**Background**

Engine plants and their subcontractors still fit glow plugs into cylinder heads by hand, beside a running line. They want a six-axis collaborative robot arm that works next to people, ordered from a catalogue and delivered on a short pedestal with a gripper. We build robot arms and sell them to small and medium factories.

**Goals**

- Reach 850 mm and carry 5 kg at the tool face, gripper included.
- Bring two glow plugs per trip, each 8 mm across and 130 mm long. Other parts may weigh up to 0.4 kg each.
- Turn each joint at up to 180°/s, and a full turn each way from its zero.
- Return to a taught point within 0.1 mm.
- Stop on touching a person, hold its pose when power fails, and survive a knock at the gripper.
- Keep the bare arm under 25 kg, so that one fitter can lift it.

**Constraints**

- 1,500 a year.
- Works cost below €6,500 with pedestal and gripper, without the control cabinet.
- The existing cabinet gives 48 V DC; the arm should draw about 200 W in normal work. The line offers 24 V and air at 6 bar.
- The arm is protected to IP54 against dust and splashed coolant.
- Tool face to ISO 9409-1-50-4-M6.
- The arm's foot must suit stands already in the field: four M8 screws on a 132 mm circle and two 8 mm dowels.
- The line's frame takes four M8 screws on a 45 mm square. The arm's foot stands 250 to 300 mm above it.
- We turn and mill in house but cannot cut gears. Joints are assembled by hand at benches.

**Design reasoning**

## What the stretched arm asks of its joints

In the worst pose the arm is level and stretched, and the wrist is turned so that the tool face lies as far out as it can: 425 + 392.25 + √(94.65² + 82.3²) = 943 mm from the shoulder axis. With estimated link masses, the shoulder carries:

- payload: 5 × 9.81 × 0.943 = 46 Nm
- forearm and wrists: 5 × 9.81 × 0.78 = 38 Nm
- elbow joint: 3.7 × 9.81 × 0.425 = 15 Nm
- upper tube and conduit: about 4 Nm

That makes about 103 Nm. At wrist 1, 5 kg at the tool face asks about 7.2 Nm. The real job, a 2.25 kg gripper with two 0.4 kg parts 232 mm in front of the tool face, has mass moments of 0.42 and 0.65 kg m along axes 5 and 6. It asks 9.81 × √(0.42² + 0.65²) = 7.6 Nm.

## Choices that shape the arm

| Question | Chosen | Alternative, and why it loses |
|---|---|---|
| Joint sizes | Two, three joints of each | One size: about 2.5 kg more in each wrist joint adds 62 Nm, so the shoulder needs 165 Nm |
| Gear | Strain wave, bought | Planetary: 3 arcmin of backlash is 0.8 mm at the tool |
| Forearm | 121 mm beside the upper arm | Both in one plane: the tubes meet on folding; here they pass 41 mm apart |
| Wires between joints | Twisting in hollow shafts | Slip rings: six more bought units for only one turn each way |
| Sensing contact | Motor current | Six torque sensors, which the cost aim does not allow |

The cost aim also favours two joint sizes over three: each size needs its own casting die, cap mould and board.

## Motor and gear against load

| | Large joint | Small joint |
|---|---|---|
| Gear: nominal / largest average | 67 / 108 Nm | 7.8 / 11 Nm |
| Peak allowed by the controller | 150 Nm | 28 Nm |
| Motor torque at that peak, 101:1 and 65% efficiency | 2.28 Nm | 0.43 Nm |
| Phase current | 19 A | 5.7 A |
| Motor, continuous | 2.4 Nm | 0.25 Nm |

The flexspline is held and the circular spline drives, which turns a 100:1 set into 101:1. Full speed is 30 × 101 = 3,030 rpm; the large motor is wound for 3,100. At full stretch the shoulder has 47 Nm left for acceleration. The gear's own crossed roller bearing carries the link, without a second output bearing. At the base it also takes the shoulder's torque as a tilting moment, up to 256 Nm when a brake slips; the maker's limit for that must be checked before release.

One count of the large motor encoder (1,000 lines, four counts each) moves the tool by 2π × 943 / 404,000 = 0.015 mm. A second, absolute encoder reads the output, so the joint knows its angle within one turn at power-up.

## A brake that a small coil can release

A friction brake that holds the motor shaft needs a clamp force of about 113 N, and its coil must overcome all of that. Here the clamp stays on. It holds a four-armed star between two linings, and a sprung pin catches the star. The coil only moves the pin: it gives 2 N at full stroke against a 0.7 N spring.

A large joint's star slips at 113 N × 0.4 × 2 × 17.1 mm = 1.55 Nm. Shims set each one between 1.5 and 1.65 Nm. That holds at least 150 Nm at the output. Driven back through the gear it reaches at most 1.65 × 101 / 0.65 = 256 Nm, below the gear's 284 Nm momentary limit. The price is free travel: each joint can give by up to 90° / 101 = 0.9° before an arm of its star meets the pin. At full stretch the shoulder, elbow and wrist 1 together let the tool sink by up to 0.0156 × (943 + 518 + 125) = 25 mm. A hand may be under the gripper, so before the arm is sold, every joint that carries weight needs a brake that grips its motor shaft at any angle. Its coil must then overcome the full clamp force; the room, weight, heat and cost of that have to be worked out, as the shoulder has only about 5 Nm to spare for heavier joints.

## Joints that come apart with a spanner

Ten M4 screws (eight M3 in small joints) stand in the socket. The output flange goes over their heads and locks by a 9° or 12° twist. An open spanner reaches them through the gap, and a radial M3 screw stops the flange from turning back. At 150 Nm each M4 needs 150 / (0.051 × 10 × 0.15) = 2.0 kN of preload. A slipping brake can exceed that friction by 106 Nm; the guide pin then takes the rest in one direction, the radial screw in the other. That is 2.3 kN on the screw, or 460 MPa of shear, about what breaks A2 stainless steel: the M4 preload or the screw must grow.

A slit PTFE ring and a soft rubber ring close the gap, and only the PTFE slides. Foam gaskets seal the caps.

## Tubes sized for sag

The upper tube is 86 mm across with a 3 mm wall. Under 5 kg it bends by 35.8 Nm × 278 mm / (69 GPa × 674,500 mm⁴) = 0.00021 rad, or 0.16 mm at the tool. A 60 mm tube with the same wall would sag three times as much. Strength is no issue: 256 Nm gives 19 MPa at the upper tube's bored ends and 30 MPa at the forearm's, and about three times that beside the pin holes: at most 90 MPa, where 6061-T6 yields at 276. The controller's peak of 150 Nm gives 53 MPa there, against a fatigue strength of about 97.

The spigots centre on two lands, with epoxy between them. A spring pin at each end clocks the tube and carries earth across the bond.

## Materials and processes

| Pieces | Material | Process, and what it asks |
|---|---|---|
| Joint housings, 4,500 a year of each size | A380 | Die-cast with three slides, then milled; drafted ribs and bosses |
| Elbow bend | A356 | Gravity die-cast round a sand core, as the hollow is wider than its mouths |
| Caps | PC-ABS | Injection-moulded; screws go in dry, as liquid thread locker cracks the plastic |
| Arm tubes | 6061-T6 | Drawn tube, bored only at the ends |
| Output flanges | 7075-T6 | Turned and milled |
| Motor shafts | 42CrMo4 | Turned, with ground bearing seats |
| Brake stars; friction washers | Spring steel | Laser-cut; stamped |
| Base plate, tool flange, adapters | 6061-T6 | Turned and drilled; the base plate is also milled |
| Conduit holders | PA6-GF30 | Injection-moulded |
| Pedestal column and brace | 6063-T6 | Sawn slotted profile, no welding |

Gears, motors, bearings, encoders, solenoids, grippers, valves and the collision sensor are bought.

## Wires, air and the gripper

Four wires link the boards: 48 V and a two-wire bus. In a large joint they twist over about 120 mm between a bush and a grommet. One turn lengthens them by less than 0.5 mm, and 3 mm of slack is left there.

Air tubes and sensor leads run outside in a 34 mm conduit, because they will not fit through the 8 mm bore of the small joints. Two parallel grippers stand side by side. Their grooved fingers hold the plugs with 70 N a jaw: 2 × 0.15 × 70 = 21 N of friction against 3.9 N for a 0.4 kg part. A pneumatic collision sensor behind them gives way in a crash.

The 90 mm column screws to the frame's 45 mm square, and a brace props it. With its 19 mm top plate it puts the arm's foot at 280 mm.

## Assembly and service

Each joint is finished on its bench, but for its cap and sealing rings. Motor and gear go in from the mouth; the rotor set is guided at both ends before the magnets pull. The clutch is set with a torque gauge before the board covers it. Then the arm is built from the base outward, followed by gripper and conduit. For service, a cap comes off with three or four screws and exposes the board's main plugs. The brake can be released by hand through the rear plate.

## Check against the brief

| Target | Verdict |
|---|---|
| 850 mm reach | Met: with the tool down, 425 + 392 + 95 = 912 mm from the shoulder axis and 918 mm from axis 1 |
| 5 kg, gripper included | Met at wrist 1, 7.2 of 11 Nm; to be tested at the shoulder, where an estimated 103 of 108 Nm leaves little margin |
| Two plugs, or parts of 0.4 kg | Wrist load met, 7.6 of 11 Nm; grip to be tested, as the parts sit 77 mm above the jaws |
| 180°/s | To be tested under load |
| A full turn each way | Missed: the folded forearm meets the shoulder near ±160°, and the conduit loop of about 540 mm would need about 660 mm for the base. The same loop crosses the shoulder, where a full turn winds up about 2π × (58 + 17) = 471 mm more. For release it must be long enough for both turns at once and be tried for snagging, as must the tubes over the wrists. At the elbow only a new arm layout would help, so we first ask the buyer: is ±160° enough there? |
| 0.1 mm repeatability | To be tested |
| Stop on contact | To be tested |
| Hold without power | Missed: the load is held, but the pose only after up to 25 mm of sinking |
| Survive a knock | To be tested |
| Arm under 25 kg | Met: 18.4 kg |
| 48 V, about 200 W | Voltage met, and the valve terminal suits the line's 24 V and 6 bar; power to be tested |
| IP54 | To be tested |
| Tool face, foot and frame | Met: four M6 on a 50 mm circle; four M8 on 132 mm with two 8 mm dowels; four M8 on a 45 mm square; foot at 280 mm |
| €6,500 | Not costed, and open until the bought units are quoted; two joint sizes, bought gears, no torque sensors and a profile pedestal serve it |
| 1,500 a year | Not shown: the bench hours for 9,000 joints a year are still to be worked out |

Two limits go in the handbook. Long work at full stretch exceeds the shoulder gear's nominal 67 Nm and costs gear life: at 103 Nm, (67 / 103)³ = 28% of it is left. The life in the buyer's cycle has to be worked out. And 5 kg is the total: with 5 kg at the flange and full fingers on top of the gripper, the shoulder would need an estimated 132 Nm, above its rating.

The model still has the pin brakes and the conduit loop of about 540 mm; the brakes that grip at any angle and the longer loop are not in it yet.

design.py (build123d, millimetres) builds the pieces and their assembly, and ends with product, the parts list, where each made piece names the folder of its shop programs. Its other words: bodies: what moves as one, the first standing still; joins: how the copies of a body hold; joints: a tree, each at 0 in the pose drawn; holds_by: the pair that keeps a setting, or hand, or load; stops: copies that meet at the end of a range; couples: gears, screws, belts and cables; followers: pushed along until they touch; springs: their two ends; cables: drawn only; order: each copy with the way it comes from, and how far; show: about six seconds of the product at work; stands: false if it is held, hung or bolted down; mounted: what a wall, door or bench holds; yearly: how many are made in a year; spec: the ratings, loads, sizes and flows of such a product; drives: what moves each axis; tools: tool points with their payload; unit: two parts of one bought reducer or screw. Part 1 of 5:

FILE: design.py
"""Six-axis collaborative arm, 850 mm reach and 5 kg payload, on its pedestal, with conduit and double gripper."""

import math
from types import SimpleNamespace

from build123d import *


# ---------------------------------------------------------------- axes
SHOULDER_HEIGHT = 89.2  # axis 2 above the mounting face
SHOULDER_SIDE = 135.85  # upper arm beside axis 1
UPPER_ARM = 425
FOREARM = 392.25
WRIST_SIDE = 109.15  # axis 5 beside axis 1
WRIST_STEP = 94.65  # from one wrist joint's centre to the next
TOOL_STEP = 82.3  # tool face from the centre of wrist 3
ELBOW_STEP = SHOULDER_SIDE + WRIST_STEP - WRIST_SIDE
POSE = SimpleNamespace(base=8, shoulder=10.5, elbow=101.5, wrist_1=69.5, wrist_2=99, wrist_3=-4)
RATIO = 101  # flexspline held, circular spline driving

# ---------------------------------------------------------------- shop sizes
LEAD_IN = 0.5
SLIP = 0.02  # off the radius of a spigot or a running pin
SNUG = 0.005  # off the radius of a fit that centres the gear, a bearing or an encoder
BOND = 0.03  # off the radius of a bonded seat
TUBE_SKIM, TUBE_BOND, TUBE_LAND = 0.25, 0.15, 5  # an arm tube's end: bored true by this, its epoxy gap, and the two lands that centre it
PRESS = 0.015  # on the radius of a ground tube that is pressed into a fine-bored seat
DOWEL_FIT = 0.02  # off the diameter of a reamed dowel hole
BEARING_FIT = 0.005  # on the radius, k5
DRAFT = math.tan(math.radians(2))
DIE_STOCK = 0.6
DRILL_POINT, JIG_POINT = 140, 118
PITCH = {2: 0.4, 3: 0.5, 4: 0.7, 5: 0.8, 6: 1, 8: 1.25}
CLEAR = {2: 2.4, 3: 3.4, 4: 4.5, 5: 5.5, 6: 6.6, 8: 8.5}
HEAD = {2: 3.8, 3: 5.5, 4: 7, 5: 8.5, 6: 10, 8: 13}  # ISO 4762
KEY = {2: 1.5, 3: 2.5, 4: 3, 5: 4, 6: 5, 8: 6}
SINK = {3: 6, 4: 8, 5: 10, 6: 11, 8: 15}
SUNK = {3: 3.5, 4: 5, 5: 5.2, 8: 9}
M3_DEEP = 7
DOWEL, DOWEL_LONG, DOWEL_HOLE = 4, 8, 4.5
DIAMOND_LAND, DIAMOND_WAIST = 0.25, 0.8  # a diamond pin's two lands, and its width between them, in diameters
DIAMOND_COLLAR, DIAMOND_RECESS = (2, 1.5), (3, 1.6)  # its collar, and the recess that this lies in: wider than the pin by, high

# ---------------------------------------------------------------- joints
# A joint's origin is where its axis meets its port's axis; +z runs to the cap, +x to the port.
POST_LOW, POST_HIGH, POST_TOP, POST_SENSOR, POST_STUD = 12, 18, 6, 20, 5
POST_THREAD = (6, 1.6)  # posts: depth, and pitches drilled beyond it
BOARD, REAR_PLATE, CAP_WALL = 1.6, 1.5, 2
CAP_LIP, CAP_LIP_HIGH, CAP_LAP = 1.7, 5, 2
GASKET, GASKET_FITTED, GASKET_WIDE = 2, 1.4, 2.7  # closed-cell foam
LABEL_PAD, LABEL_AT, CAP_RIDGE = (18, 22, 0.5), 32, 1.4  # wide, high, proud; its angle from the ridge that runs up to the low screw
SCREW_RECESS, RECESS_BLEND = 3.4, 1.5
PORT_SCREW_BACK, PORT_SCREW_SUNK, PORT_SEAT, PORT_WASHER = 3.5, 0.4, 6, 0.5
PORT_HOLE, PORT_SCREW, PORT_THREAD, GREASE_HOLE = 3.2, 20, 11, 2
PILOT_HIGH, OUTPUT_SEAT = 6, 2  # a flange's pilot, and the seats of the gear screws in it
NOSE_GAP, NOSE_LEAD, SEAL_TIGHT = 0.4, (0.4, 1), 0.1  # the motor shaft's nose: room before it, its lead-in for the seal's lip, deep and long; the seal in its seat
GUIDE_PIN, GUIDE_HOLE, GUIDE_PIN_IN, GUIDE_PIN_OUT = 3, 3.2, 4, 2
GUIDE_CHIP_ROOM = 0.5  # under the pin's seat in the thin tube flange
SLIDE_RING, SLIDE_LIP, SLIDE_SLIT, FLAT_RING = 1.3, 0.8, 0.4, 1.2
SLIDE_SEAT, SLIDE_FLOAT = 1.5, 0.5  # the step in the housing's mouth that centres the slide ring, and the room behind the ring
RUBBER_TIGHT, FORE_RING_WIDER = 0.3, 0.5
FLAT_SQUEEZE = 0.11  # the share of the flat ring's width that the seam takes: less than the slide ring's lip can lose by wear
FLAT_SHORE = 40  # a joint's flat ring is of soft rubber, so it presses the sliding lip lightly
PIN_BODY, PIN_HOLLOW, PIN_STEM, PIN_BOSS, PIN_VENT = 8, 5.8, 3, 12.4, 2  # brake pin
PIN_SHOULDER, PIN_TIP, PIN_FLOOR, PIN_UNDER = 5, 11, 1.2, 0.8  # above the deck; its bore's floor
PIN_STROKE, PIN_SPRING, PIN_WIRE, PIN_COILS = 3, 5.4, 0.35, 7
PIN_SPRING_FREE, PIN_SPRING_FITTED = 13, 5.8  # 0.7 N with the pin in the star, 1.2 N with the brake free
STAR_ABOVE, STAR_PLAY, FRICTION_WASHER, LINING = 5.7, 0.15, 0.5, 0.5
CLUTCH_SPRING, CLUTCH_TURNS, CLUTCH_SHIM, COLLAR_NECK = 2.2, 3, 1, 1  # the wave spring under the star as fitted
ROTOR_FLOAT, WAVE_PRESSED = 0.2, 0.2  # the rotor's way until the wave washer lies flat; springs are drawn so far into what they press
SENSOR_HIGH, SENSOR_BACK, SENSOR_SCREWS = 10, 7, 10.4
SENSOR_PINS, SENSOR_SOCKET = 11, 5  # behind the disc's edge; the socket's height
DISC_HUB, DISC_SCREW, MAGNET_HUB, MAGNET_SCREW, SET_SCREWS_AT = 3.5, 3.2, 3, 4.1, 195  # hubs' walls, set screws below disc and plate
DISC_SEAT, MAGNET_SEAT, MAGNET_FLAT = 6, 5.8, (2.5, 0.2)  # the hubs' shoulders below disc and plate; the set screw's flat, wide and deep
CUP_WALL, CUP_RELIEF, CUP_LID, CUP_BOND = 1.5, 1.1, 0.8, 0.1  # the cup of the cable tube's bearing
GROMMET_RIM, GROMMET_NECK, GROMMET_DISH, GROMMET_TAIL, BUSH_LONG = 0.7, 3, 6.2, 3, 8  # its lips, the radii of its neck and of the dish round that, its length in the tube
WIRE_TIE, WIRE_TIE_HEAD = (0.8, 1.8), (2.4, 3.2, 3)  # strap, thick and wide; head
PLUG_HIGH, SOLENOID = 13, (10, 11, 16)
PLUNGER_R, PUSH_ROD_R, POLE_HIGH, POLE_POCKET = 2, 1, 4, 2  # inside the solenoid
READ_HEAD_HIGH, READ_HEAD_SCREWS = 4.5, 5


def joint_sizes(**given):
    """A joint's own sizes, and the heights along its axis that follow from them."""
    s = SimpleNamespace(**given)
    s.end = s.seam - s.out  # the housing's mouth
    s.gear_front = s.flange - s.out
    s.cam_front = s.gear_front + NOSE_GAP + s.clip_land
    s.gear_back = s.gear_front + s.gear_long
    s.shoulder = s.gear_back + s.adapter
    s.adapter_top = s.shoulder + 1.2
    s.stack_from = s.adapter_top + 1 + s.winding
    s.stack_to = s.stack_from + s.stack
    s.ceiling = s.stack_to + s.winding + 3
    s.deck = s.ceiling + s.deck_thick
    s.star = s.deck + STAR_ABOVE
    s.brake = s.star - LINING - FRICTION_WASHER
    s.shim = s.brake - CLUTCH_SPRING - CLUTCH_SHIM
    s.clip = s.star + s.star_thick + LINING + 2 * FRICTION_WASHER
    s.board = s.deck + POST_LOW
    s.board_top = s.board + BOARD
    s.disc = s.deck + POST_SENSOR + SENSOR_HIGH / 2
    s.plate = s.board_top + POST_HIGH
    s.cap_seat = s.plate + REAR_PLATE + POST_TOP
    s.pin_r = s.star_r + 2
    s.pin_floor = s.ceiling + PIN_FLOOR
    s.well = s.gear_front - s.seal[2]
    s.tube_from = -s.out - PILOT_HIGH + 1
    s.tube_to = s.plate + s.tube_bearing[2]
    s.cup_top = s.tube_to + CUP_RELIEF + CUP_LID
    s.tie = s.cup_top + GROMMET_RIM - s.tie_sunk + WIRE_TIE_HEAD[2] / 2
    s.screws = [360 * k / s.bosses for k in range(s.bosses) if k % (s.bosses // 2)]  # port screw at 0, guide pin at 180
    s.gear_angles = [s.gear_start + 360 * k / s.gear_screws for k in range(s.gear_screws)]
    s.socket_thread = s.screw_long - 2
    s.gear_thread = (2 * s.m + 0.6, 1.6)  # depth, and pitches drilled beyond it
    s.tilt = math.tan(math.radians(s.slant))
    return s


LARGE = joint_sizes(
    name="Large", r=58, port=66.65, out=SHOULDER_SIDE - 66.65, seam=8, top=68.5, rim=45.5, slant=13, crown=12, label=False,
    m=4, bosses=12, screw_r=51, screw_long=12, washer=8.2, washer_thick=0.8, hexagon=7, hexagon_high=2.8, twist=9,
    posts=(45, 135, 225, 315), post_r=51, ear=4.5, flange_rim=3.5,
    wall=3.5, lip_wall=2.4, boss=3.7, pillar=12, ledge=4, window=(23, 17), deck_thick=8.5, web=5,  # casting
    flange=5, pilot_r=46, grease_r=27, adapter=4, tube_r=10, tube_wall=1.5, tube_step=1, tube_bearing=(10, 13.5, 4),
    gear_r=55, gear_long=34, spline_r=42.5, spline=10, pitch_r=31.6, hat_r=42, roller_r=43.5, roller=5, rollers=36,  # size 25
    gear_screws=12, gear_start=15, fixed_r=51, fixed_long=35, output_screws=16, output_r=38.5, output_long=25, cord=1.5, cam=12,
    stator_r=42.5, stack=23, winding=5, gap_r=31.5, rotor_r=25.5, stack_rim=2.2,
    bearing=(15, 21, 7), waves=5, wave_thick=0.5, collar_r=16.75, shaft_r=14, shaft_bore=12, flat=13.2,
    clip_groove=14.3, cam_groove=13.3, clip_size=(1.5, 4.7, 3.2), clip_land=2.1,  # DIN 471
    seal=(13, 17, 4), nose_bore=11.25, clutch_spring=(15.5, 0.4, 4.5), shim_r=21, tie_sunk=1.7, wire_grip=3.5, flat_tight=0.5,
    star_r=32.5, star_thick=2, star_arms=4, star_arm=(5.5, 2.5, 4), friction_r=19, disc_r=28, magnet_r=16,
    sensor_at=270, brake_at=90, head_at=180, head_plug=(38, 158), board_r=54, board_bore=20,
    plug_r=46, bus_at=-34, power_at=(-4, 10.5), motor_at=28.5, notch_at=-20, notch=(12, 9), lead_slot=(20, 10), power_pitch=5.5, motor_pitch=5, wire=2.2,
)
SMALL = joint_sizes(
    name="Small", r=37.5, port=46, out=WRIST_STEP - 46, seam=7.5, top=56, rim=24.5, slant=20, crown=10, label=True,
    m=3, bosses=10, screw_r=31.5, screw_long=10, washer=6.4, washer_thick=0.5, hexagon=5.5, hexagon_high=2, twist=12,
    posts=(60, 180, 300), post_r=30.5, ear=8, flange_rim=2.5,
    wall=3, lip_wall=2.1, boss=2.9, pillar=4, ledge=3.5, window=(15, 9), deck_thick=6, web=4,  # casting
    flange=4, pilot_r=27.5, grease_r=14.5, adapter=3, tube_r=5, tube_wall=1, tube_step=0.5, tube_bearing=(5, 7.5, 4),
    gear_r=35, gear_long=23.5, spline_r=25, spline=6, pitch_r=17.9, hat_r=24, roller_r=26, roller=3.5, rollers=30,  # size 14
    gear_screws=8, gear_start=0, fixed_r=32, fixed_long=25, output_screws=8, output_r=22, output_long=16, cord=1, cam=8,
    stator_r=25, stack=8, winding=4, gap_r=17.5, rotor_r=13, stack_rim=1.6,
    bearing=(7.5, 12, 5), waves=4, wave_thick=0.3, collar_r=8.75, shaft_r=7, shaft_bore=5.9, flat=6.6,
    clip_groove=7.15, cam_groove=6.7, clip_size=(1, 3.5, 2.1), clip_land=1,  # DIN 471
    seal=(6.5, 9.5, 3), nose_bore=5.7, clutch_spring=(8, 0.25, 3.5), shim_r=10.5, tie_sunk=0, wire_grip=2.7, flat_tight=0.45,
    star_r=20, star_thick=1.5, star_arms=4, star_arm=(4, 2.5, 3), friction_r=10.5, disc_r=15, magnet_r=10,
    sensor_at=240, brake_at=120, head_at=172, head_plug=(27, 153), board_r=34, board_bore=9,
    plug_r=28, bus_at=-37, power_at=(5, 23), motor_at=41, notch_at=-14, notch=(9, 7), lead_slot=(11, 7), power_pitch=2.5, motor_pitch=2.5, wire=1.5,
)
BUS_PITCH, BUS_WIRE, BUS_ROWS = 2.54, 1.2, (1.8, -1.8)  # rows: the plug from the port, and the one from the shaft
ADAPTER_SPIGOT, HAT_SPIGOT = 4, 2  # the adapter plate in the housing and in the flexspline

# ---------------------------------------------------------------- base, tubes, bend and tool flange
BASE_R, BASE_RIM, BASE_SEAT, BASE_BOLT_R, BASE_NOTCH = 74.5, 13, 10, 66, 15
BASE_HIGH = SHOULDER_HEIGHT - LARGE.out
BASE_SOCKET_TURN = 105
BASE_FLOOR, BASE_DOWEL, BASE_DOWEL_IN = 4.2, 8, 6
BASE_CABLE, BASE_CABLE_Z, BASE_BUSH = 6.5, 7.5, 8.5
BASE_PLUG = (14, 30, 20, 8)  # from and to along x, wide, high
RELIEF_AT, RELIEF_SCREWS, RELIEF_EAR = 38, 8.5, 2.5  # the cable's strain relief
EARTH_AT, EARTH_RING, EARTH_SLEEVE = (8, -24), (6.6, 0.8), (5.5, 16, 4.9)  # the earth lead's terminal: ring across and thick, sleeve from, to and across
UPPER_R, UPPER_FLANGE, UPPER_COLLAR = 43, 4, 7
UPPER_WALL, UPPER_SPIGOT, UPPER_PIN_AT = 3, 26, 13
UPPER_TUBE = UPPER_ARM - 2 * (LARGE.port + UPPER_COLLAR)
TUBE_PIN_HOLE, TUBE_PIN_SUNK, TUBE_PIN_LONG = 8, 0.1, 6  # from the tube's outside
UPPER_PIN, FORE_PIN = 4, 3  # slotted spring pins, ISO 8752
BEND_HIGH = ELBOW_STEP - LARGE.out
BEND_REACH, BEND_END_R, BEND_STRAIGHT = 64, 39, 8
BEND_WALL, BEND_SPIGOT, BEND_RING = 4, 25, 14
FORE_R = 37.5
FORE_WALL, FORE_SPIGOT = 2.5, 22
FORE_GROOVE, FORE_COLLAR, FORE_PIN_AT = 3.5, 2, 12
FORE_RING_SEAM = (0.5, 0.3)  # the groove round the rubber ring: wide, deep
FORE_END = SMALL.flange_rim + FORE_GROOVE + FORE_COLLAR
FORE_TUBE = FOREARM - SMALL.port - FORE_END - BEND_REACH
TOOL_RING = 9
TOOL_LONG = TOOL_STEP - SMALL.out - TOOL_RING
TOOL_BOSS_R, TOOL_BOSS, TOOL_RECESS_R, TOOL_RECESS, TOOL_BOLT_R, TOOL_DOWEL = 31.5, 6.5, 15.75, 6, 25, 6  # ISO 9409-1-50-4-M6
TOOL_SOCKET_Z, TOOL_SOCKET_SUNK, TOOL_PLUG = 18, 0.8, 8
TOOL_ROOM_R, TOOL_FLOOR, TOOL_RING_SCREWS = 26, 12, (54, 126, 234, 306)
TOOL_BOARD_R, TOOL_BOARD_FLAT, TOOL_BOARD_SCREWS, TOOL_SPACER = 24.5, 17, ((0, 19), (0, -19)), 3
TOOL_PLUGS = ((-17, 3), (13.5, 0), (-17, -3))  # 48 V, the socket's lead and the bus
TOOL_ARM_PLUG_HIGH, TOOL_BUS_PITCH = 4, 2
TOOL_PLUG_HIGH, TOOL_THREAD, TOOL_RING_THREAD, TOOL_DOWEL_IN = 5, 7.6, 8, 6

# ---------------------------------------------------------------- pedestal
MOUNT_Z = 280
TOP_PLATE = 19
COLUMN, BRACE, BRACE_LEAN, PIVOT_Z, PIVOT_OUT, PIVOT_FORK = 90, 45, 30, 192, 22, 36
COLUMN_HIGH = MOUNT_Z - TOP_PLATE
SLOT, SLOT_LIP, SLOT_ROOM, SLOT_DEEP, CORE_HOLE = 10, 4, 19, 12, 6.8
BRACE_LONG = PIVOT_Z / math.cos(math.radians(BRACE_LEAN)) - PIVOT_FORK
VALVES = (15, 84, 240)  # thick, wide, high
VALVE_SCREWS, PROFILE_THREAD = (35, 240), 24
COLUMN_SLEEVE, COLUMN_SLEEVE_PLAY = (12, 10, 9), 0.03  # centring sleeve: across, long, bore; on the diameter of its seat in the plate
VALVE_EXHAUSTS = ((120, 20), (172, 20))
VALVE_INLET, SUPPLY_TUBE = (54, 20), 8
VALVE_PORTS = [(z, y) for z in (26, 38, 50) for y in (-35, -24, -13)]  # five for air, then four for leads

# ---------------------------------------------------------------- conduit and its holders
CONDUIT_R, CONDUIT_WALL, CONDUIT_RIB, CONDUIT_STEP = 17, 1.2, 11, 1.6
BRACKET, BRACKET_WIDE, BRACKET_SCREWS, BRACKET_FOOT = 43, 11, 12, 3
COMB_TEETH, COMB_TOOTH, COMB_HEAD = 12, (2.5, 3.5, 11), (5.5, 2.5)  # an end bracket's teeth for cable ties: thick, wide, long; their heads: wide, long
CLAMP_WIDE, CLAMP_EAR, CLAMP_BACK, CLAMP_GAP, CLAMP_SEAT = 19, 11, 4.5, 0.5, 4.5
CLAMP_WALL, CLAMP_BLEND = 2.5, 1.25  # the wall, and the radius of the saddle's inside corners
UPPER_HOLD, FORE_HOLD = 82, 72  # conduit from the tube's axis
UPPER_HOLDERS, FORE_HOLDERS = ((117, 0), (336, 10)), ((85, 0), (293, 0))  # along the link, turned about it
PEDESTAL_HOLDER_Z = 236
# The conduit's way before, between and after the holders of each held length
PEDESTAL_RUN = ([(-155, -88, 62), (-150, -88, 108), (-130, -89, 172), (-106, -88, 207), (-72, -81, 230), (-31, -70, 238)], [(63, -73, 227), (105, -84, 206), (150, -95, 197), (196, -100, 211)])
UPPER_RUN = ([(211, -117, 333), (174, -120, 370), (134, -125, 404), (98, -127, 446)], [(55, -127, 571), (44, -126, 647)], [(39, -120, 758), (62, -108, 811), (72, -100, 848)])
FORE_RUN = ([(-8, -34, 871), (-65, -21, 854), (-119, -28, 838)], [(-236, -47, 797)], [])
AIR_TUBE, AIR_BORE, SENSOR_LEAD, BUNDLE_R = 6, 4, 4.5, 6.4
ELBOW_HIGH, ELBOW_REACH, TUBE_IN = 10, 16, 10  # push-in elbow: tube's axis above the port, its mouth, and how far the tube goes in
THROTTLE, THROTTLE_GAP = 34, 9
M8_SOCKET, M8_PLUG, COUPLING = 6, 26, 44
COUPLING_R, COUPLING_NUT = 4.7, (5.5, 6)  # its two nuts: radius and length
TIE, TIE_HEAD, TAG = (1, 2.5), (3.6, 5, 4.7), (1, 9, 24)  # a cable tie's strap, thick and wide; its head; the supply cable's tag

# ---------------------------------------------------------------- gripper, from the tool face
ADAPTER_R, ADAPTER_HIGH, ADAPTER_SKIRT = 46, 25, 6
GUARD_BODY, GUARD_COVER, GUARD_NECK, GUARD_FLANGE, GUARD_FLANGE_R = 22, 13, 14, 7, 34
GUARD_HIGH = GUARD_BODY + GUARD_COVER + GUARD_NECK + GUARD_FLANGE
GUARD_BOLT_R, GUARD_OUT_R, GUARD_PILOT, ADAPTER_SEAT, ADAPTER_THREAD, BLOCK_THREAD = 39, 25, 10, 10, 10, 8.5
PLATE_R, SENSOR_PLATE, GRIPPER_PLATE, PLATE_BOLT_R = 49, 9, 10, 42
PLATE_BOLTS = (-36, 36, 144, 216)
PLATE_MARKS, PLATE_MARK = (80, 95), (2, 2)  # index holes in the sensor plate's rim: angles; across and deep
GUARD_NOTCH, GUARD_NOTCH_AT = (3, 5, 4), 132  # for levering the sensor off its pilot
PLATE_BAR, GRIPPER_X, GRIPPER_Y, GRIPPER_SCREWS = (30, 140), -4, 44, 15
GRIPPER_FOOT, GRIPPER_HEAD = (30, 42, 30), (30, 65, 24)
GRIPPER_HIGH = GRIPPER_FOOT[2] + GRIPPER_HEAD[2]
GRIPPER_PORTS = ((9, 14), (-9, 25))
FAR_ELBOW_TURN = 40  # the far gripper's tubes rise over the tube block
JAW, JAW_STROKE, JAW_SPARE = (14, 27, 15), 4, 0.5  # spare: the stroke that is left when the fingers grip
FINGER_GAP, FINGER_BLADE, FINGER_FOOT, FINGER_SCREWS, FINGER_SEAT = 1, 5, (21, 24), (10, 17.5), 9.5
GRIPPER_SLEEVE, FINGER_SLEEVE = (6, 5, 4.1), (5, 4, 3.1)  # centring sleeves: across, long, bore
GRIPPER_SUNK, GRIPPER_THREAD, JAW_THREAD = 4.2, 11.5, 7.5
ADAPTER_DOWEL_HOLE = 8
GUARD_DOWEL, GUARD_OUT_DOWEL, PLATE_DOWELS = (32, 0), (0, GUARD_OUT_R), ((-GUARD_OUT_R, 0), (GUARD_OUT_R, 0))
FINGER = [(-8, 0), (8, 0), (8, 34, 8), (26, 56, 6), (26, 69, 3.2), (48, 69), (48, 84), (16, 84), (16, 68, 6), (-8, 50, 4)]  # x, z, corner radius
FINGER_HOLE = (17, 5, 4.5)  # height, diameter, depth
FINGER_GROOVE_Z, GLOW_PLUG_R = 77, 4
FINGER_CHAMFER, FINGER_CHAMFER_FROM = 2, 32  # along both outer edges of the tip
TUBE_BLOCK, TUBE_BLOCK_AT = (20, 36, 14), (-31, 0)


# ================================================================ sketches and cutters
def polar(r, degrees, *z):
    return (r * math.cos(math.radians(degrees)), r * math.sin(math.radians(degrees)), *z)


def circle_of(r, count, start=0):
    return [polar(r, start + 360 * k / count) for k in range(count)]


def broken(points):
    """A profile's corners (r, z); a third number is a chamfer there."""
    out = []
    for before, here, after in zip(points[-1:] + points[:-1], points, points[1:] + points[:1]):
        if len(here) == 2:
            out.append(here)
            continue
        for other in (before, after):
            share = here[2] / math.dist(here[:2], other[:2])
            out.append((here[0] + (other[0] - here[0]) * share, here[1] + (other[1] - here[1]) * share))
    return out


def section(points):
    """Half a turned section, to be revolved about z."""
    with BuildSketch(Plane.XZ) as sketch:
        with BuildLine():
            Polyline(*broken(points), close=True)
        make_face()
    return sketch.sketch


def rounded(points, plane=Plane.XY):
    """An outline whose third numbers are corner radii."""
    with BuildSketch(plane) as sketch:
        with BuildLine():
            Polyline(*[p[:2] for p in points], close=True)
        make_face()
        for x, y, radius in (p for p in points if len(p) == 3):
            fillet(sketch.vertices().sort_by_distance((x, y, 0))[0], radius)
    return sketch.sketch


def turned(points):
    with BuildPart() as body:
        revolve(section(points), Axis.Z)
    return body.part


def band(inner, outer, low, high):
    return [(inner, low), (outer, low), (outer, high), (inner, high)]


def peg(r, low, high):
    """A drafted boss, r at its top."""
    return turned([(0, low), (r + DRAFT * (high - low), low), (r, high), (0, high)])


def drill_point(d, angle=DRILL_POINT):
    return d / 2 / math.tan(math.radians(angle / 2))


def drilled(d, depth, angle=DRILL_POINT):
    return turned([(0, 0), (d / 2, 0), (d / 2, -depth), (0, -depth - drill_point(d, angle))])


def reamed(d, depth, under=1, angle=DRILL_POINT):
    """A blind reamed hole, drilled so much deeper."""
    core, floor = round(d - 0.2, 1), depth + under
    return turned([(0, 0), (d / 2, 0), (d / 2, -depth), (core / 2, -depth), (core / 2, -floor), (0, -floor - drill_point(core, angle))])


def tapped(m, depth, under=3):
    """A blind thread, drilled so many pitches deeper."""
    core, floor = m - PITCH[m], depth + under * PITCH[m]
    return turned([(0, 0), (m / 2, 0), (m / 2, -depth), (core / 2, -depth), (core / 2, -floor), (0, -floor - drill_point(core))])


def radial(r, z):
    """A frame on a cylinder's side at +x, whose z points outward."""
    return Pos(r, 0, z) * Rot(0, 90, 0)


def sleeve_seat_sizes(sleeve, play=0):
    return sleeve[0] + play, sleeve[1] / 2 + 0.2


def sleeve_seat(sleeve):
    return reamed(*sleeve_seat_sizes(sleeve))


def pilot_bore(s):
    return turned([(0, 0), (s.pilot_r + LEAD_IN, 0), (s.pilot_r, -LEAD_IN), (s.pilot_r, -PILOT_HIGH - 0.5), (0, -PILOT_HIGH - 0.5)])


def port_seat(s):
    return radial(s.r - PORT_SCREW_SUNK, -PORT_SCREW_BACK)


def port_thread(s):
    """Where the port screw enters a flange's pilot, which it locks against twisting back."""
    return radial(s.pilot_r, -PORT_SCREW_BACK)


def socket_holes(s):
    """The face that a flange is screwed to: threads, guide pin hole and the port screw's hole, below z = 0."""
    port = turned(band(0, PORT_SEAT / 2, 0, 6)) + drilled(PORT_HOLE, s.r - s.pilot_r)
    threads = [Pos(*polar(s.screw_r, a)) * tapped(s.m, s.socket_thread) for a in s.screws]
    return [*threads, Pos(-s.screw_r, 0) * reamed(GUIDE_PIN - DOWEL_FIT, GUIDE_PIN_IN + 0.5), port_seat(s) * port]


def keyholes(s):
    """Tracks that take the screw heads and the guide pin, and lock by a twist."""
    with BuildSketch() as tracks:
        for a, wide in [(a, CLEAR[s.m]) for a in s.screws] + [(180, GUIDE_HOLE)]:
            SlotArc(Edge.make_circle(s.screw_r, start_angle=a, end_angle=a + s.twist), wide)
        with Locations(*[polar(s.screw_r, a + s.twist) for a in s.screws]):
            Circle(s.washer / 2 + 0.3)
    return tracks.sketch


# ================================================================ joint housing
def rim_plane(s, above=0):
    return Plane(origin=(0, 0, s.rim + above), x_dir=(1, 0, s.tilt), z_dir=(-s.tilt, 0, 1))


def port_plane(s):
    return Plane(origin=(s.port, 0, 0), x_dir=(0, 0, 1), z_dir=(1, 0, 0))


def sensor_posts(s):
    return [tuple((Rot(0, 0, s.sensor_at) * Pos(s.disc_r + SENSOR_BACK, y)).position)[:2] for y in (-SENSOR_SCREWS, SENSOR_SCREWS)]


def lead_hole(s):
    """Where the motor's leads and their plug pass the rear wall, in a slot along the frame's y."""
    return Rot(0, 0, s.notch_at) * Pos(s.stator_r - 3.6 * s.wire, 0)


def neck_slice(s, degrees):
    """A slice through the port's neck, which flares into the barrel above and below."""
    half, y = polar(s.r, degrees)
    sunk = math.sqrt((s.r - 0.05) ** 2 - y**2)
    low, high = s.end * (0.55 + 0.44 * half / s.r), s.rim + half * s.tilt
    with BuildSketch(Plane.XZ.offset(y)) as cut:
        with BuildLine():
            Bezier((s.port + 1, half), (half, half), (sunk, high))
            Polyline((sunk, high), (-1, high), (-1, low), (sunk, low))
            Bezier((sunk, low), (half, -half), (s.port + 1, -half))
            Line((s.port + 1, -half), (s.port + 1, half))
        make_face()
    return cut.sketch


def housing_skin(s, stock=0):
    """The housing's outside; the casting has stock on its mouth and its port."""
    with BuildPart() as skin:
        revolve(section(band(0, s.r, s.end - stock, s.top)).rotate(Axis.Z, 180), Axis.Z)
        loft([neck_slice(s, 86 * k / 8) for k in range(-8, 9)])
        split(bisect_by=rim_plane(s, CAP_LAP), keep=Keep.BOTTOM)
        split(bisect_by=port_plane(s).offset(stock), keep=Keep.BOTTOM)
    return skin.part


def rib(near, far, wide, low, high):
    """A drafted rib along x, with round ends at near and far."""
    with BuildPart() as web:
        for level, grown in ((low, DRAFT * (high - low)), (high, 0)):
            with BuildSketch(Plane.XY.offset(level)):
                with Locations(((near + far) / 2, 0)):
                    SlotCenterToCenter(far - near, wide + grown)
        loft()
    return web.part


def rear_room(s):
    """What the cap's side leaves hollow: the room round the motor sleeve, less pillars, bosses and pads."""
    floor, web, mouth = s.shoulder + s.ledge, s.ceiling + s.web, s.r - s.lip_wall
    sleeve, hub, (long, wide) = s.stator_r + s.wall - 0.5, s.bearing[1] + s.wall, s.lead_slot
    wall_at = lambda z: mouth + 0.75 * DRAFT * (z - s.r)
    profile = [(0, s.top), (0, s.deck), (hub, s.deck), (hub + 1, web), (sleeve, web, 1.5), (sleeve + DRAFT * (web - floor), floor, 1.5), (wall_at(floor), floor, 1.5), (wall_at(s.top), s.top)]
    with BuildPart() as room:
        revolve(rounded(profile, Plane.XZ), Axis.Z)
        with Locations(*[Rot(0, 0, a) for a in s.posts]):
            add(rib(s.post_r, s.r, 6, floor - 1, s.deck + s.pillar), mode=Mode.SUBTRACT)
            add(rib(s.stator_r, s.post_r, 4.6, floor - 1, web - 1.6), mode=Mode.SUBTRACT)
        with Locations(*[Rot(0, 0, a) for a in s.gear_angles if a not in s.posts]):
            add(rib(s.fixed_r, s.r, 2 * s.boss - 0.6, floor - 1, s.shoulder + 3 * s.m), mode=Mode.SUBTRACT)
            add(rib(s.stator_r, s.fixed_r, 3, floor - 1, s.shoulder + 3 * s.m - 0.5), mode=Mode.SUBTRACT)
        with Locations(*sensor_posts(s)):
            add(peg(2.9, web - 2, s.deck), mode=Mode.SUBTRACT)
        with Locations(polar(s.pin_r, s.brake_at)):  # the brake pin's boss, cored for its bore
            add(peg(PIN_BOSS / 2, floor - 1, s.deck + PIN_SHOULDER), mode=Mode.SUBTRACT)
            add(turned([(0, s.pin_floor + DIE_STOCK), (PIN_BODY / 2 - 0.8, s.pin_floor + DIE_STOCK), (PIN_BODY / 2 - 0.4, s.star), (0, s.star)]))
        with Locations(lead_hole(s) * Rot(180, 0, 90)):
            add(rib((wide - long) / 2, (long - wide) / 2, wide, -web - 1, DIE_STOCK - s.ceiling))
    return room.part


def port_room(s):
    """The port's hollow, between screw bosses and ribs, and the wires' window through the barrel."""
    deep, bore = s.port - 0.35 * s.r, s.r - s.wall
    window_r, window_z = s.window
    window_deep = s.port - s.stator_r - s.wall - 1.5
    with BuildPart() as room:
        with Locations(port_plane(s)):
            add(turned([(0, -deep), (bore - DRAFT * deep / 2, -deep), (bore + DRAFT, 2), (0, 2)]))
            with PolarLocations(0, s.bosses):
                add(rib(s.pilot_r + s.boss - 0.8, s.r, 2 * s.boss, -deep - 1, 3), mode=Mode.SUBTRACT)
            with Locations(*[Rot(0, 0, a) for a in s.screws]):
                add(rib(0.65 * s.screw_r, s.screw_r, 2.2, -deep - 1, -PILOT_HIGH - 1.5), mode=Mode.SUBTRACT)
        Cylinder(s.r - 0.2, 4 * s.r, rotation=(0, 0, 180), mode=Mode.SUBTRACT)
        with Locations(port_plane(s) * Pos(window_z, 0)):
            add(turned([(0, -window_deep), (window_r - DRAFT * window_deep, -window_deep), (window_r, 0), (0, 0)]))
    return room.part


def gear_bore(s):
    """From the mouth: slide ring, gear, adapter and stator seats, the room of the windings, and the rear bearing's seat."""
    _, outer, wide = s.bearing
    ledge, seat = s.stator_r - s.stack_rim / 2, outer + SNUG
    ring, gear = s.r - FLAT_RING + SLIP, s.gear_r + 0.25
    return [(0, s.end), (ring + 0.3, s.end), (ring, s.end + 0.3), (ring, s.end + SLIDE_SEAT), (gear, s.end + SLIDE_SEAT, LEAD_IN), (gear, s.shoulder), (s.stator_r, s.shoulder, LEAD_IN), (s.stator_r, s.stack_to),
            (ledge, s.stack_to), (ledge, s.ceiling), (seat, s.ceiling, LEAD_IN), (seat, s.ceiling + wide), (outer - 1.5, s.ceiling + wide), (outer - 1.5, s.deck + 1), (0, s.deck + 1)]


def pin_bore(s):
    """Guides the brake pin right up to the star; the spring stands on its vented floor."""
    top, reamed_to, r = s.deck + PIN_SHOULDER, s.pin_floor + 0.5, PIN_BODY / 2
    return [(0, top), (r + 0.3, top), (r, top - 0.3), (r, reamed_to), (r - 0.1, reamed_to), (r - 0.1, s.pin_floor), (PIN_VENT / 2, s.pin_floor), (PIN_VENT / 2, s.ceiling), (0, s.ceiling)]


def gear_screws(s):
    return [polar(s.fixed_r, a) for a in s.gear_angles]


def output_screws(s):
    return circle_of(s.output_r, s.output_screws, 180 / s.output_screws)


def housing(s):
    with BuildPart() as case:
        add(housing_skin(s))
        add(rear_room(s), mode=Mode.SUBTRACT)
        add(port_room(s), mode=Mode.SUBTRACT)
        revolve(section(gear_bore(s)), Axis.Z, mode=Mode.SUBTRACT)
        with Locations(port_plane(s)):
            add(pilot_bore(s), mode=Mode.SUBTRACT)
            add(socket_holes(s), mode=Mode.SUBTRACT)
        with Locations(*[Pos(x, y, s.shoulder) * Rot(180, 0, 0) for x, y in gear_screws(s)]):
            add(tapped(s.m, *s.gear_thread), mode=Mode.SUBTRACT)
        with Locations((0, 0, s.deck)):
            with Locations(*[polar(s.post_r, a, s.pillar) for a in s.posts], *sensor_posts(s)):
                add(tapped(3, *POST_THREAD), mode=Mode.SUBTRACT)
        with Locations(polar(s.pin_r, s.brake_at)):
            add(turned(pin_bore(s)), mode=Mode.SUBTRACT)
    return case.part


# ================================================================ cap and gasket
def cap_dome(s, inset=0):
    """The cap's crown and drafted side, before it is cut to the slanted rim."""
    low = s.rim - s.r * s.tilt - 2
    top = s.top - max(inset, 0)
    foot = s.r + 0.2 - inset
    with BuildPart() as dome:
        revolve(rounded([(0, low), (foot, low), (foot - 0.75 * DRAFT * (top - low), top, s.crown - inset), (0, top)], Plane.XZ), Axis.Z)
    return dome.part


def slanted_band(s, r, low, high, taper=0):
    with BuildPart() as ring:
        for above, less in ((low, 0), (high, taper)):
            with BuildSketch(rim_plane(s, above)):
                Ellipse((r - less) / math.cos(math.radians(s.slant)), r - less)
        loft(ruled=True)
    return ring.part


def cap_outside(s):
    floor = s.cap_seat + CAP_WALL
    with BuildPart() as recess:
        for level, r in ((floor, SCREW_RECESS), (s.top + 1, SCREW_RECESS + 0.5)):
            with BuildSketch(Plane.XY.offset(level)):
                with Locations((s.post_r + 5, 0)):
                    SlotCenterToCenter(10, 2 * r)
        loft()
    with BuildPart() as pad:
        add(cap_dome(s, -LABEL_PAD[2]))
        with BuildSketch(Plane.YZ):
            with Locations((0, s.rim - s.r * s.tilt)):
                Trapezoid(LABEL_PAD[0], CAP_LIP_HIGH + LABEL_PAD[1], 88, align=(Align.CENTER, Align.MIN))
        extrude(amount=-2 * s.r, mode=Mode.INTERSECT)
    with BuildPart() as ridge:
        add(cap_dome(s, -LABEL_PAD[2]))
        add(rib(s.post_r, s.r + CAP_LIP, CAP_RIDGE, 0, floor), rotation=(0, 0, 180), mode=Mode.INTERSECT)
    with BuildPart() as outside:
        add(cap_dome(s))
        with Locations(*[Rot(0, 0, a) for a in s.posts]):
            add(recess.part, mode=Mode.SUBTRACT)
        fillet([edge for edge in outside.edges(Select.NEW) if edge.center().Z > floor + 0.1], RECESS_BLEND)
        if s.label:
            add([pad.part.rotate(Axis.Z, LABEL_AT), ridge.part])
        split(bisect_by=rim_plane(s, CAP_LAP), keep=Keep.TOP)
        add(slanted_band(s, s.r + CAP_LIP, 0, CAP_LIP_HIGH, 0.3))
    return outside.part


def cap_room(s):
    boss = SCREW_RECESS + CAP_WALL
    with BuildPart() as room:
        add(cap_dome(s, CAP_WALL))
        split(bisect_by=rim_plane(s, 1), keep=Keep.TOP)
        add(slanted_band(s, s.r + 0.3, -1, CAP_LAP + GASKET_FITTED, 0.15))
        with Locations(*[polar(s.post_r, a) for a in s.posts]):
            add(turned([(0, s.cap_seat), (boss, s.cap_seat), (boss + 0.4, s.top), (0, s.top)]), mode=Mode.SUBTRACT)
            add(peg(CLEAR[3] / 2, s.cap_seat - 1, s.cap_seat + CAP_WALL))
    return room.part


def cap(s):
    with BuildPart() as lid:
        add(cap_outside(s))
        add(cap_room(s), mode=Mode.SUBTRACT)
    return lid.part


def cap_gasket_outline(s):
    stretch, r = 1 / math.cos(math.radians(s.slant)), s.r - 0.25
    with BuildSketch() as ring:
        Ellipse(r * stretch, r)
        Ellipse((r - GASKET_WIDE) * stretch, r - GASKET_WIDE, mode=Mode.SUBTRACT)
    return ring.sketch


def cap_gasket(s):
    with BuildPart() as gasket:
        extrude(cap_gasket_outline(s), amount=GASKET)
    return gasket.part


# ================================================================ a joint's made pieces
def output_flange_profile(s, stock=0):
    """stock: left in the cable tube's seat for fine boring."""
    face, back, lip, well = -s.out, s.flange_rim - s.out, s.spline_r + 2.5, s.seal[1]
    return [(s.tube_r - s.tube_wall, face - PILOT_HIGH, 0.4), (s.pilot_r - SLIP, face - PILOT_HIGH, LEAD_IN), (s.pilot_r - SLIP, face), (s.r, face, 0.3), (s.r, back, 0.3), (lip, back),
            (lip, s.gear_front + 2, 0.3), (s.spline_r, s.gear_front + 2, LEAD_IN), (s.spline_r, s.gear_front), (well, s.gear_front, 0.4), (well, s.well), (s.tube_r - stock, s.well, 0.3 + stock),
            (s.tube_r - stock, s.tube_from), (s.tube_r - s.tube_wall, s.tube_from)]


def grease_way(s):
    """The port screw's core hole runs on to a hole under the wave generator, so the screw shuts the gear's grease in the flange itself: diameter and both depths."""
    return 3 - PITCH[3], s.pilot_r - s.grease_r + 1, s.flange + PORT_SCREW_BACK


def output_flange(s):
    core, inward, down = grease_way(s)
    with BuildPart() as flange:
        revolve(section(output_flange_profile(s)), Axis.Z)
        extrude(keyholes(s), amount=2 * s.out, dir=(0, 0, -1), mode=Mode.SUBTRACT)
        with Locations(*[Pos(x, y, -s.out - PILOT_HIGH) * Rot(180, 0, 0) for x, y in output_screws(s)]):
            CounterBoreHole(CLEAR[s.m] / 2, SINK[s.m] / 2, PILOT_HIGH - OUTPUT_SEAT)
        with Locations(Pos(0, 0, -s.out) * port_thread(s)):
            add([tapped(3, PORT_THREAD), drilled(core, inward, JIG_POINT)], mode=Mode.SUBTRACT)
        with Locations((s.grease_r, 0, s.gear_front)):
            add(drilled(GREASE_HOLE, down, JIG_POINT), mode=Mode.SUBTRACT)
    return flange.part


def cable_tube_profile(s, stock=0):
    """Pressed into the output flange; its rear journal carries the encoder ring and runs in a ball bearing. stock: left on both for the grinder."""
    bore, body, seat, journal = s.tube_r - s.tube_wall, s.tube_r + s.tube_step, s.tube_r + PRESS + stock, s.tube_r - SNUG + stock
    free, ring = s.cam_front + 2, s.plate - MAGNET_SEAT
    return [(bore, s.tube_from), (seat, s.tube_from, 0.3 + stock), (seat, free), (body, free), (body, ring), (journal, ring), (journal, s.tube_to, 0.3 + stock), (bore, s.tube_to, 0.3)]


def cable_tube(s):
    wide, deep = MAGNET_FLAT
    with BuildPart() as tube:
        revolve(section(cable_tube_profile(s)), Axis.Z)
        with Locations((s.tube_r, 0, s.plate - MAGNET_SCREW)):
            Box(2 * deep, s.tube_r, wide, mode=Mode.SUBTRACT)
    return tube.part


def bearing_cup_profile(s):
    """Stands in the rear plate, and holds the cable tube's bearing and the wires' grommet."""
    outer, brim = s.tube_bearing[1], s.plate + REAR_PLATE
    seat, wall, relief = outer - BEARING_FIT, outer + CUP_WALL, s.tube_to + CUP_RELIEF
    return [(seat, s.plate, 0.3), (wall, s.plate, 0.3), (wall, brim), (wall + 2, brim), (wall + 2, brim + 1, 0.3), (wall, brim + 1), (wall, s.cup_top, LEAD_IN),
            (s.tube_r, s.cup_top, 0.3), (s.tube_r, relief), (seat - 0.7, relief), (seat - 0.7, s.tube_to), (seat, s.tube_to)]


def adapter_profile(s):
    """Centres the gear on the motor; the front bearing slides in it against a wave washer."""
    _, outer, wide = s.bearing
    seat, floor, rim = outer + SNUG, s.adapter_top - wide - s.wave_thick - ROTOR_FLOAT, s.stator_r - s.stack_rim + 0.4
    hat, spigot = s.gear_back - HAT_SPIGOT, s.shoulder + ADAPTER_SPIGOT
    return [(outer - 3, floor - 1.5, 0.3), (outer + 3, floor - 1.5, 0.3), (outer + 3, hat), (s.hat_r - SNUG, hat, 0.3), (s.hat_r - SNUG, s.gear_back), (s.gear_r, s.gear_back, 0.3), (s.gear_r, s.shoulder, 0.3),
            (s.stator_r - SNUG, s.shoulder), (s.stator_r - SNUG, spigot, 0.4), (rim, spigot, 0.2), (rim, s.adapter_top), (seat, s.adapter_top, 0.4), (seat, floor), (outer - 3, floor)]


def adapter_plate(s):
    with BuildPart() as plate:
        revolve(section(adapter_profile(s)), Axis.Z)
        with Locations(*[(x, y, s.shoulder) for x, y in gear_screws(s)]):
            Hole(CLEAR[s.m] / 2)
    return plate.part


def circlip_grooves(s):
    """Radius, from and to: before the wave generator, and behind the brake."""
    thick = s.clip_size[0]
    return (s.cam_groove, s.cam_front, s.cam_front + thick + 0.1), (s.clip_groove, s.clip - 0.1, s.clip + thick)


def motor_shaft_rounds(s):
    """Radius, from and to, as ground: seal, wave generator, way to the front bearing, both bearings, brake, encoder disc.

    The brake's length slides through the rear bearing, and so guides the rotor before its magnets reach the stator."""
    bore, _, wide = s.bearing
    land, cam, disc = s.gear_front + s.shaft_r - s.seal[0], s.cam_front + s.cam, s.disc - DISC_SEAT
    return [(s.seal[0], s.well + NOSE_GAP, s.gear_front), (s.shaft_r - SNUG, land, cam), (bore - SLIP, cam, s.adapter_top - wide), (bore + BEARING_FIT, s.adapter_top - wide, s.adapter_top),
            (bore + BEARING_FIT, s.ceiling, s.ceiling + wide), (bore - SLIP, s.ceiling + wide, disc), (s.shaft_r - SNUG, disc, s.disc + 0.3)]


def motor_shaft_profile(s, stock=0):
    """The nose is thinner than the wave generator's flat, so the seal runs on an unbroken round. stock: left for the grinder, who also makes the fine steps beside the bearings."""
    (track, nose, root), (end, land, cam), (way, _, front), (seat, _, _), (_, _, rear), _, (_, disc, tail) = motor_shaft_rounds(s)
    end, seat, way = end + stock, seat + stock, seat + stock if stock else way
    collar, stop, edge, (deep, long) = s.collar_r - BOND, s.stack_to + 3, 0.3 * (s.bearing[0] - s.shaft_r), NOSE_LEAD
    steps = [[], []] if stock else [[(way, front), (seat, front)], [(seat, rear), (way, rear)]]
    return [(s.nose_bore, nose), (track - deep, nose), (track + stock, nose + long * (1 + stock / deep)), (track + stock, root + stock), (end, land + stock), (end, cam), (way, cam, edge), *steps[0],
            (seat, s.adapter_top), (collar, s.adapter_top, 0.3), (collar, stop), (s.collar_r + 1.5, stop), (s.collar_r + 1.5, stop + 2),
            (s.collar_r, stop + 2), (s.collar_r, s.ceiling), (seat, s.ceiling), *steps[1], (way, disc, edge), (end, disc), (end, tail, 0.3),
            (s.shaft_bore, tail), (s.shaft_bore, s.cam_front), (s.nose_bore, s.cam_front - drill_point(2 * (s.shaft_bore - s.nose_bore)))]


def motor_shaft(s):
    with BuildPart() as shaft:
        revolve(section(motor_shaft_profile(s)), Axis.Z)
        for root, low, high in circlip_grooves(s):
            revolve(section(band(root, s.collar_r, low, high)), Axis.Z, mode=Mode.SUBTRACT)
        with Locations((s.flat, 0, s.cam_front + s.cam)):  # drives the wave generator
            Box(s.shaft_r, 2 * s.shaft_r, 2 * s.cam, align=(Align.MIN, Align.CENTER, Align.MAX), mode=Mode.SUBTRACT)
        with Locations((s.flat, 0, s.brake - 0.5)):  # drives the friction washers and the encoder disc
            Box(s.shaft_r, 2 * s.shaft_r, s.top, align=(Align.MIN, Align.CENTER, Align.MIN), mode=Mode.SUBTRACT)
    return shaft.part


def brake_collar_profile(s):
    """Stands on the rear bearing's inner ring, and backs the clutch's shims and spring."""
    bore, low, brim = s.bearing[0] + SLIP, s.ceiling + s.bearing[2], s.friction_r - 0.5
    return [(bore, low, 0.3), (s.collar_r, low, 0.2), (s.collar_r, low + COLLAR_NECK), (brim, low + COLLAR_NECK, 0.2), (brim, s.shim, 0.2), (bore, s.shim, 0.3)]


def rotor_hub_profile(s):
    low, high = s.stack_from - 2, s.stack_to + 2
    return [(s.collar_r, low, 0.3), (s.rotor_r - BOND, low, LEAD_IN), (s.rotor_r - BOND, high), (s.rotor_r + 1.5, high), (s.rotor_r + 1.5, high + 1), (s.collar_r, high + 1, LEAD_IN)]


def brake_star_outline(s):
    """A narrow ring with tapered arms: light, and springy enough to take its own blow on the pin."""
    root, tip, blend = s.star_arm
    foot = s.friction_r - 1
    with BuildSketch() as star:
        Circle(s.friction_r)
        with PolarLocations(0, s.star_arms, s.brake_at + 180 / s.star_arms):
            add(rounded([(foot, -root / 2 - 0.1), (s.star_r, -tip / 2, 1), (s.star_r, tip / 2, 1), (foot, root / 2 + 0.1)]))
        fillet([v for v in star.vertices() if abs(math.hypot(v.X, v.Y) - s.friction_r) < 0.01 and len([e for e in star.edges() if e.geom_type == GeomType.LINE and e.distance_to(v) < 0.01])], blend)
        Circle(s.bearing[0] + STAR_PLAY, mode=Mode.SUBTRACT)
    return star.sketch


def brake_star(s):
    with BuildPart() as star:
        extrude(brake_star_outline(s), amount=s.star_thick)
    return star.part

def friction_washer_outline(s):
    with BuildSketch() as bore:
        Circle(s.bearing[0] + 0.05)
        with Locations((s.flat + 0.1, 0)):
            Rectangle(s.shaft_r, 2 * s.shaft_r, align=(Align.MIN, Align.CENTER), mode=Mode.SUBTRACT)
    with BuildSketch() as washer:
        Circle(s.friction_r)
        add(bore.sketch, mode=Mode.SUBTRACT)
    return washer.sketch


def friction_washer(s):
    with BuildPart() as washer:
        extrude(friction_washer_outline(s), amount=FRICTION_WASHER)
    return washer.part


def brake_pin_profile(s, stock=0):
    """From the deck; hollow for its spring. stock: left on the body for the grinder."""
    floor, body = s.pin_floor - s.deck, PIN_BODY / 2 - SLIP + stock
    foot, seat = floor + PIN_UNDER, floor + PIN_SPRING_FITTED
    return [(0, seat), (PIN_HOLLOW / 2, seat), (PIN_HOLLOW / 2, foot), (body, foot, 0.3), (body, PIN_SHOULDER, 0.3), (PIN_STEM / 2, PIN_SHOULDER), (PIN_STEM / 2, PIN_TIP, 0.3), (0, PIN_TIP)]


def read_head_screws(s):
    return [tuple((Rot(0, 0, s.head_at) * Pos(s.magnet_r + 5, y)).position)[:2] for y in (-READ_HEAD_SCREWS, READ_HEAD_SCREWS)]


def rear_plate_outline(s):
    ear, bay = s.posts[0] - s.ear, s.plug_r - 5.5
    with BuildSketch() as plugs:
        Polygon((0, 0), polar(2 * s.r, -ear), (2 * s.r, 0), polar(2 * s.r, ear), align=None)
        Circle(bay, mode=Mode.SUBTRACT)
    with BuildSketch() as plate:
        Circle(s.post_r + 3.4)
        add(plugs.sketch, mode=Mode.SUBTRACT)
        with Locations(Rot(0, 0, s.sensor_at) * Pos(s.disc_r + 3, 0)):
            Rectangle(s.r, 36, align=(Align.MIN, Align.CENTER), mode=Mode.SUBTRACT)
        fillet([v for v in plate.vertices() if abs(v.Y) > 0.01], 2)
        Circle(s.tube_bearing[1] + CUP_WALL + CUP_BOND, mode=Mode.SUBTRACT)
        with Locations(*[polar(s.post_r, a) for a in s.posts]):  # the plate centres itself on the cable tube before the posts are tightened
            Circle(CLEAR[3] / 2, mode=Mode.SUBTRACT)
        with Locations(polar(s.pin_r, s.brake_at)):  # the brake is freed by hand through here
            Circle(3.5, mode=Mode.SUBTRACT)
        with Locations(*read_head_screws(s)):
            Circle(CLEAR[2] / 2, mode=Mode.SUBTRACT)
    return plate.sketch


def rear_plate(s):
    with BuildPart() as plate:
        extrude(rear_plate_outline(s), amount=REAR_PLATE)
    return plate.part


def drive_board_outline(s):
    wide, deep = s.notch
    with BuildSketch() as card:
        Circle(s.board_r)
        Circle(s.board_bore, mode=Mode.SUBTRACT)
        with Locations(Rot(0, 0, s.notch_at) * Pos(s.board_r, 0)):
            RectangleRounded(2 * deep, wide, 1.5, mode=Mode.SUBTRACT)
        with Locations(*[polar(s.post_r, a) for a in s.posts]):
            Circle(1.6, mode=Mode.SUBTRACT)
        with Locations(*sensor_posts(s)):
            Circle(3.6, mode=Mode.SUBTRACT)
        with Locations(polar(s.pin_r, s.brake_at)):
            Circle(PIN_STEM / 2 + 0.5, mode=Mode.SUBTRACT)
    return card.sketch


def drive_board(s):
    with BuildPart() as card:
        extrude(drive_board_outline(s), amount=BOARD)
    return card.part


def slide_ring_profile(s):
    """Its plain end is wound into the step in the housing's mouth; its lip and that mouth are the walls of the flat ring's groove."""
    low, high, seat = s.flange_rim - s.out, s.end + SLIDE_SEAT - SLIDE_FLOAT, s.r - FLAT_RING
    return [(seat - SLIDE_RING, low), (s.r - 0.1, low), (s.r - 0.1, low + SLIDE_LIP), (seat, low + SLIDE_LIP), (seat, high, 0.3), (seat - SLIDE_RING, high)]


def slide_ring(s):
    with BuildPart() as ring:
        revolve(section(slide_ring_profile(s)), Axis.Z)
        with Locations((s.r, 0, s.end)):
            Box(10, SLIDE_SLIT, 2 * s.seam, mode=Mode.SUBTRACT)
    return ring.part


def flat_ring_sizes(s):
    """Drawn as cut. Stretched over the slide ring, it draws the slit shut and presses the lip on the output flange's rim; both stay with the housing, so only the PTFE slides."""
    lip, inner = s.flange_rim - s.out + SLIDE_LIP, s.r - FLAT_RING - s.flat_tight
    middle, wide = (lip + s.end) / 2, round((s.end - lip) / (1 - FLAT_SQUEEZE), 1)
    return inner, s.r, middle - wide / 2, middle + wide / 2


# ================================================================ a joint's bought pieces
def race(s):
    """The crossed rollers' height, and how far their vee reaches."""
    return s.gear_back - 3 - s.roller * 1.2, s.roller * math.sqrt(0.5) + 0.05


def flexspline(s):
    back, cup = s.gear_back, s.pitch_r
    groove = s.hat_r + 2
    with BuildPart() as hat:
        revolve(section([(cup - 0.5, s.gear_front + 0.7), (cup, s.gear_front + 0.7), (cup, back - 3), (s.gear_r, back - 3), (s.gear_r, back), (groove + 1.4 * s.cord, back),
                         (groove + 1.4 * s.cord, back - 0.8 * s.cord), (groove, back - 0.8 * s.cord), (groove, back), (s.hat_r, back, 0.3), (s.hat_r, back - 2.5), (cup - 0.5, back - 2.5)]), Axis.Z)
        with Locations(*[(x, y, back) for x, y in gear_screws(s)]):
            Hole(CLEAR[s.m] / 2)
    return hat.part


def gear_outer_ring(s):
    (level, vee), low, bore = race(s), s.gear_front + s.spline + 0.5, s.roller_r + 0.4
    with BuildPart() as ring:
        revolve(section([(bore + 2, low), (s.gear_r, low, 0.4), (s.gear_r, s.gear_back - 3), (bore, s.gear_back - 3), (bore, level + vee - 0.4), (s.roller_r + vee, level), (bore, level - vee + 0.4), (bore, low + 3), (bore + 2, low + 3)]), Axis.Z)
        with Locations(*[(x, y, low) for x, y in gear_screws(s)]):
            Hole(CLEAR[s.m] / 2)
    return ring.part


def gear_seal(s):
    low, bore = s.gear_front + s.spline + 0.5, s.roller_r + 0.4
    return turned([(s.roller_r - 0.4 - RUBBER_TIGHT, low + 1.4), (bore + 0.6, low + 0.2), (bore + 2, low + 0.2), (bore + 2, low + 3), (bore + 1.2, low + 3), (bore + 1.2, low + 1), (s.roller_r - 0.4 - RUBBER_TIGHT, low + 2)])


def circular_spline(s):
    (level, vee), low, joint, rim = race(s), s.gear_front, s.gear_front + s.spline, s.roller_r - 0.4
    teeth, gland = s.pitch_r + 0.1, math.ceil(s.pitch_r) + s.cord
    with BuildPart() as ring:
        revolve(section([(teeth, low + 0.8 * s.cord), (gland, low + 0.8 * s.cord), (gland, low), (s.spline_r - SLIP, low, 0.5), (s.spline_r - SLIP, joint), (rim, joint), (rim, level - vee + 0.4), (s.roller_r - vee, level), (rim, level + vee - 0.4),
                         (rim, s.gear_back - 3.8), (teeth + 0.7, s.gear_back - 3.8), (teeth + 0.7, joint), (teeth, joint)]), Axis.Z)
        with Locations(*output_screws(s)):
            add(turned([(0, low), (CLEAR[s.m] / 2, low), (CLEAR[s.m] / 2, joint), (s.m / 2, joint), (s.m / 2, joint + 2.5 * s.m), (0, joint + 2.5 * s.m)]), mode=Mode.SUBTRACT)
    return ring.part


def crossed_rollers(s):
    level, _ = race(s)
    with BuildPart() as rollers:
        revolve(section(band(s.roller_r - 0.25, s.roller_r + 0.25, level - 0.8, level + 0.8)), Axis.Z)
        with Locations(*[Rot(0, 0, 360 * (k + 0.5) / s.rollers) * Pos(s.roller_r, 0, level) * Rot(0, 45 if k % 2 else -45, 0) for k in range(s.rollers)]):
            Cylinder(s.roller / 2, s.roller - 0.3)
    return rollers.part


def wave_generator(s):
    """The cam in its thin ball bearing, between the shaft's shoulder and a circlip; drawn round."""
    low, rim, (thick, lug, _) = s.gear_front + 1, s.pitch_r - 0.55, s.clip_size
    high, balls, recess = low + s.spline - 0.5, (0.8 * rim, 0.94 * rim), s.shaft_r + lug + 0.5
    clip, hub = s.cam_front + thick, s.cam_front + s.cam
    with BuildPart() as cam:
        revolve(section([(0, clip), (recess, clip), (recess, low), (balls[0], low), (balls[0], low + 1), (balls[1], low + 1), (balls[1], low), (rim, low, 0.3), (rim, high, 0.3),
                         (balls[1], high), (balls[1], high - 1), (balls[0], high - 1), (balls[0], high), (s.shaft_r + 3, high), (s.shaft_r + 3, hub), (0, hub)]), Axis.Z)
        with BuildSketch(Plane.XY.offset(s.cam_front)):
            Circle(s.shaft_r)
            with Locations((s.flat + 2 * SNUG, 0)):
                Rectangle(s.shaft_r, 2 * s.shaft_r, align=(Align.MIN, Align.CENTER), mode=Mode.SUBTRACT)
        extrude(amount=s.cam, mode=Mode.SUBTRACT)
    return cam.part


def shaft_seal(s):
    """Shuts the gear's grease in between the output flange and the motor shaft's nose; its lip faces the grease, at +z."""
    track, seat, wide = s.seal
    lip, outer, wall = track - RUBBER_TIGHT, seat + SEAL_TIGHT, wide / 4
    return turned([(track + 0.4, 0), (outer, 0, 0.3), (outer, wide), (seat - wall, wide), (seat - wall, wall), (track + 0.3 + wall, wall), (lip + wall, wide - 0.3), (lip + 0.3, wide - 0.3), (lip, wide - 0.7), (track + 0.4, wall)])


def o_ring(bore, cord):
    with BuildPart() as ring:
        Torus((bore + cord) / 2, cord / 2)
    return ring.part


def stator(s):
    with BuildPart() as stack:
        revolve(section(band(s.gap_r, s.stator_r - BOND, s.stack_from, s.stack_to)), Axis.Z)
        with Locations((0, 0, s.stack_from + s.stack / 2)):
            with PolarLocations(s.gap_r, 18, 10):
                Box(2.4, 1.2, s.stack, mode=Mode.SUBTRACT)
    return stack.part


def windings(s):
    """One end of the winding, standing on z = 0."""
    inner, outer = s.gap_r + 1.3, s.stator_r - s.stack_rim
    with BuildPart() as coils:
        revolve(section([(inner, 0), (outer, 0), (outer, s.winding, 1.2), (inner, s.winding, 1.2)]), Axis.Z)
        with Locations((0, 0, s.winding)):
            with PolarLocations((inner + outer) / 2, 18, 10):
                Box(outer - inner + 2, 0.8, s.winding * 1.5, mode=Mode.SUBTRACT)
    return coils.part


def rotor(s):
    outer = s.gap_r - 0.6
    with BuildPart() as magnets:
        revolve(section([(s.rotor_r, s.stack_from - 2), (outer, s.stack_from - 2), (outer, s.stack_to + 2), (s.rotor_r, s.stack_to + 2, LEAD_IN)]), Axis.Z)
        with Locations((0, 0, s.stack_from + s.stack / 2)):
            with PolarLocations(outer, 20, 9):
                Box(outer - s.rotor_r, 0.5, s.stack + 4, mode=Mode.SUBTRACT)
    return magnets.part


def bearing_inner(bore, outer, wide):
    """The inner ring with its row of balls as a ridge."""
    land, ball = bore + 0.3 * (outer - bore), 0.2 * (outer - bore)
    return turned([(bore, 0, 0.3), (land, 0), (land, wide / 2 - ball), (land + ball, wide / 2), (land, wide / 2 + ball), (land, wide), (bore, wide, 0.3)])
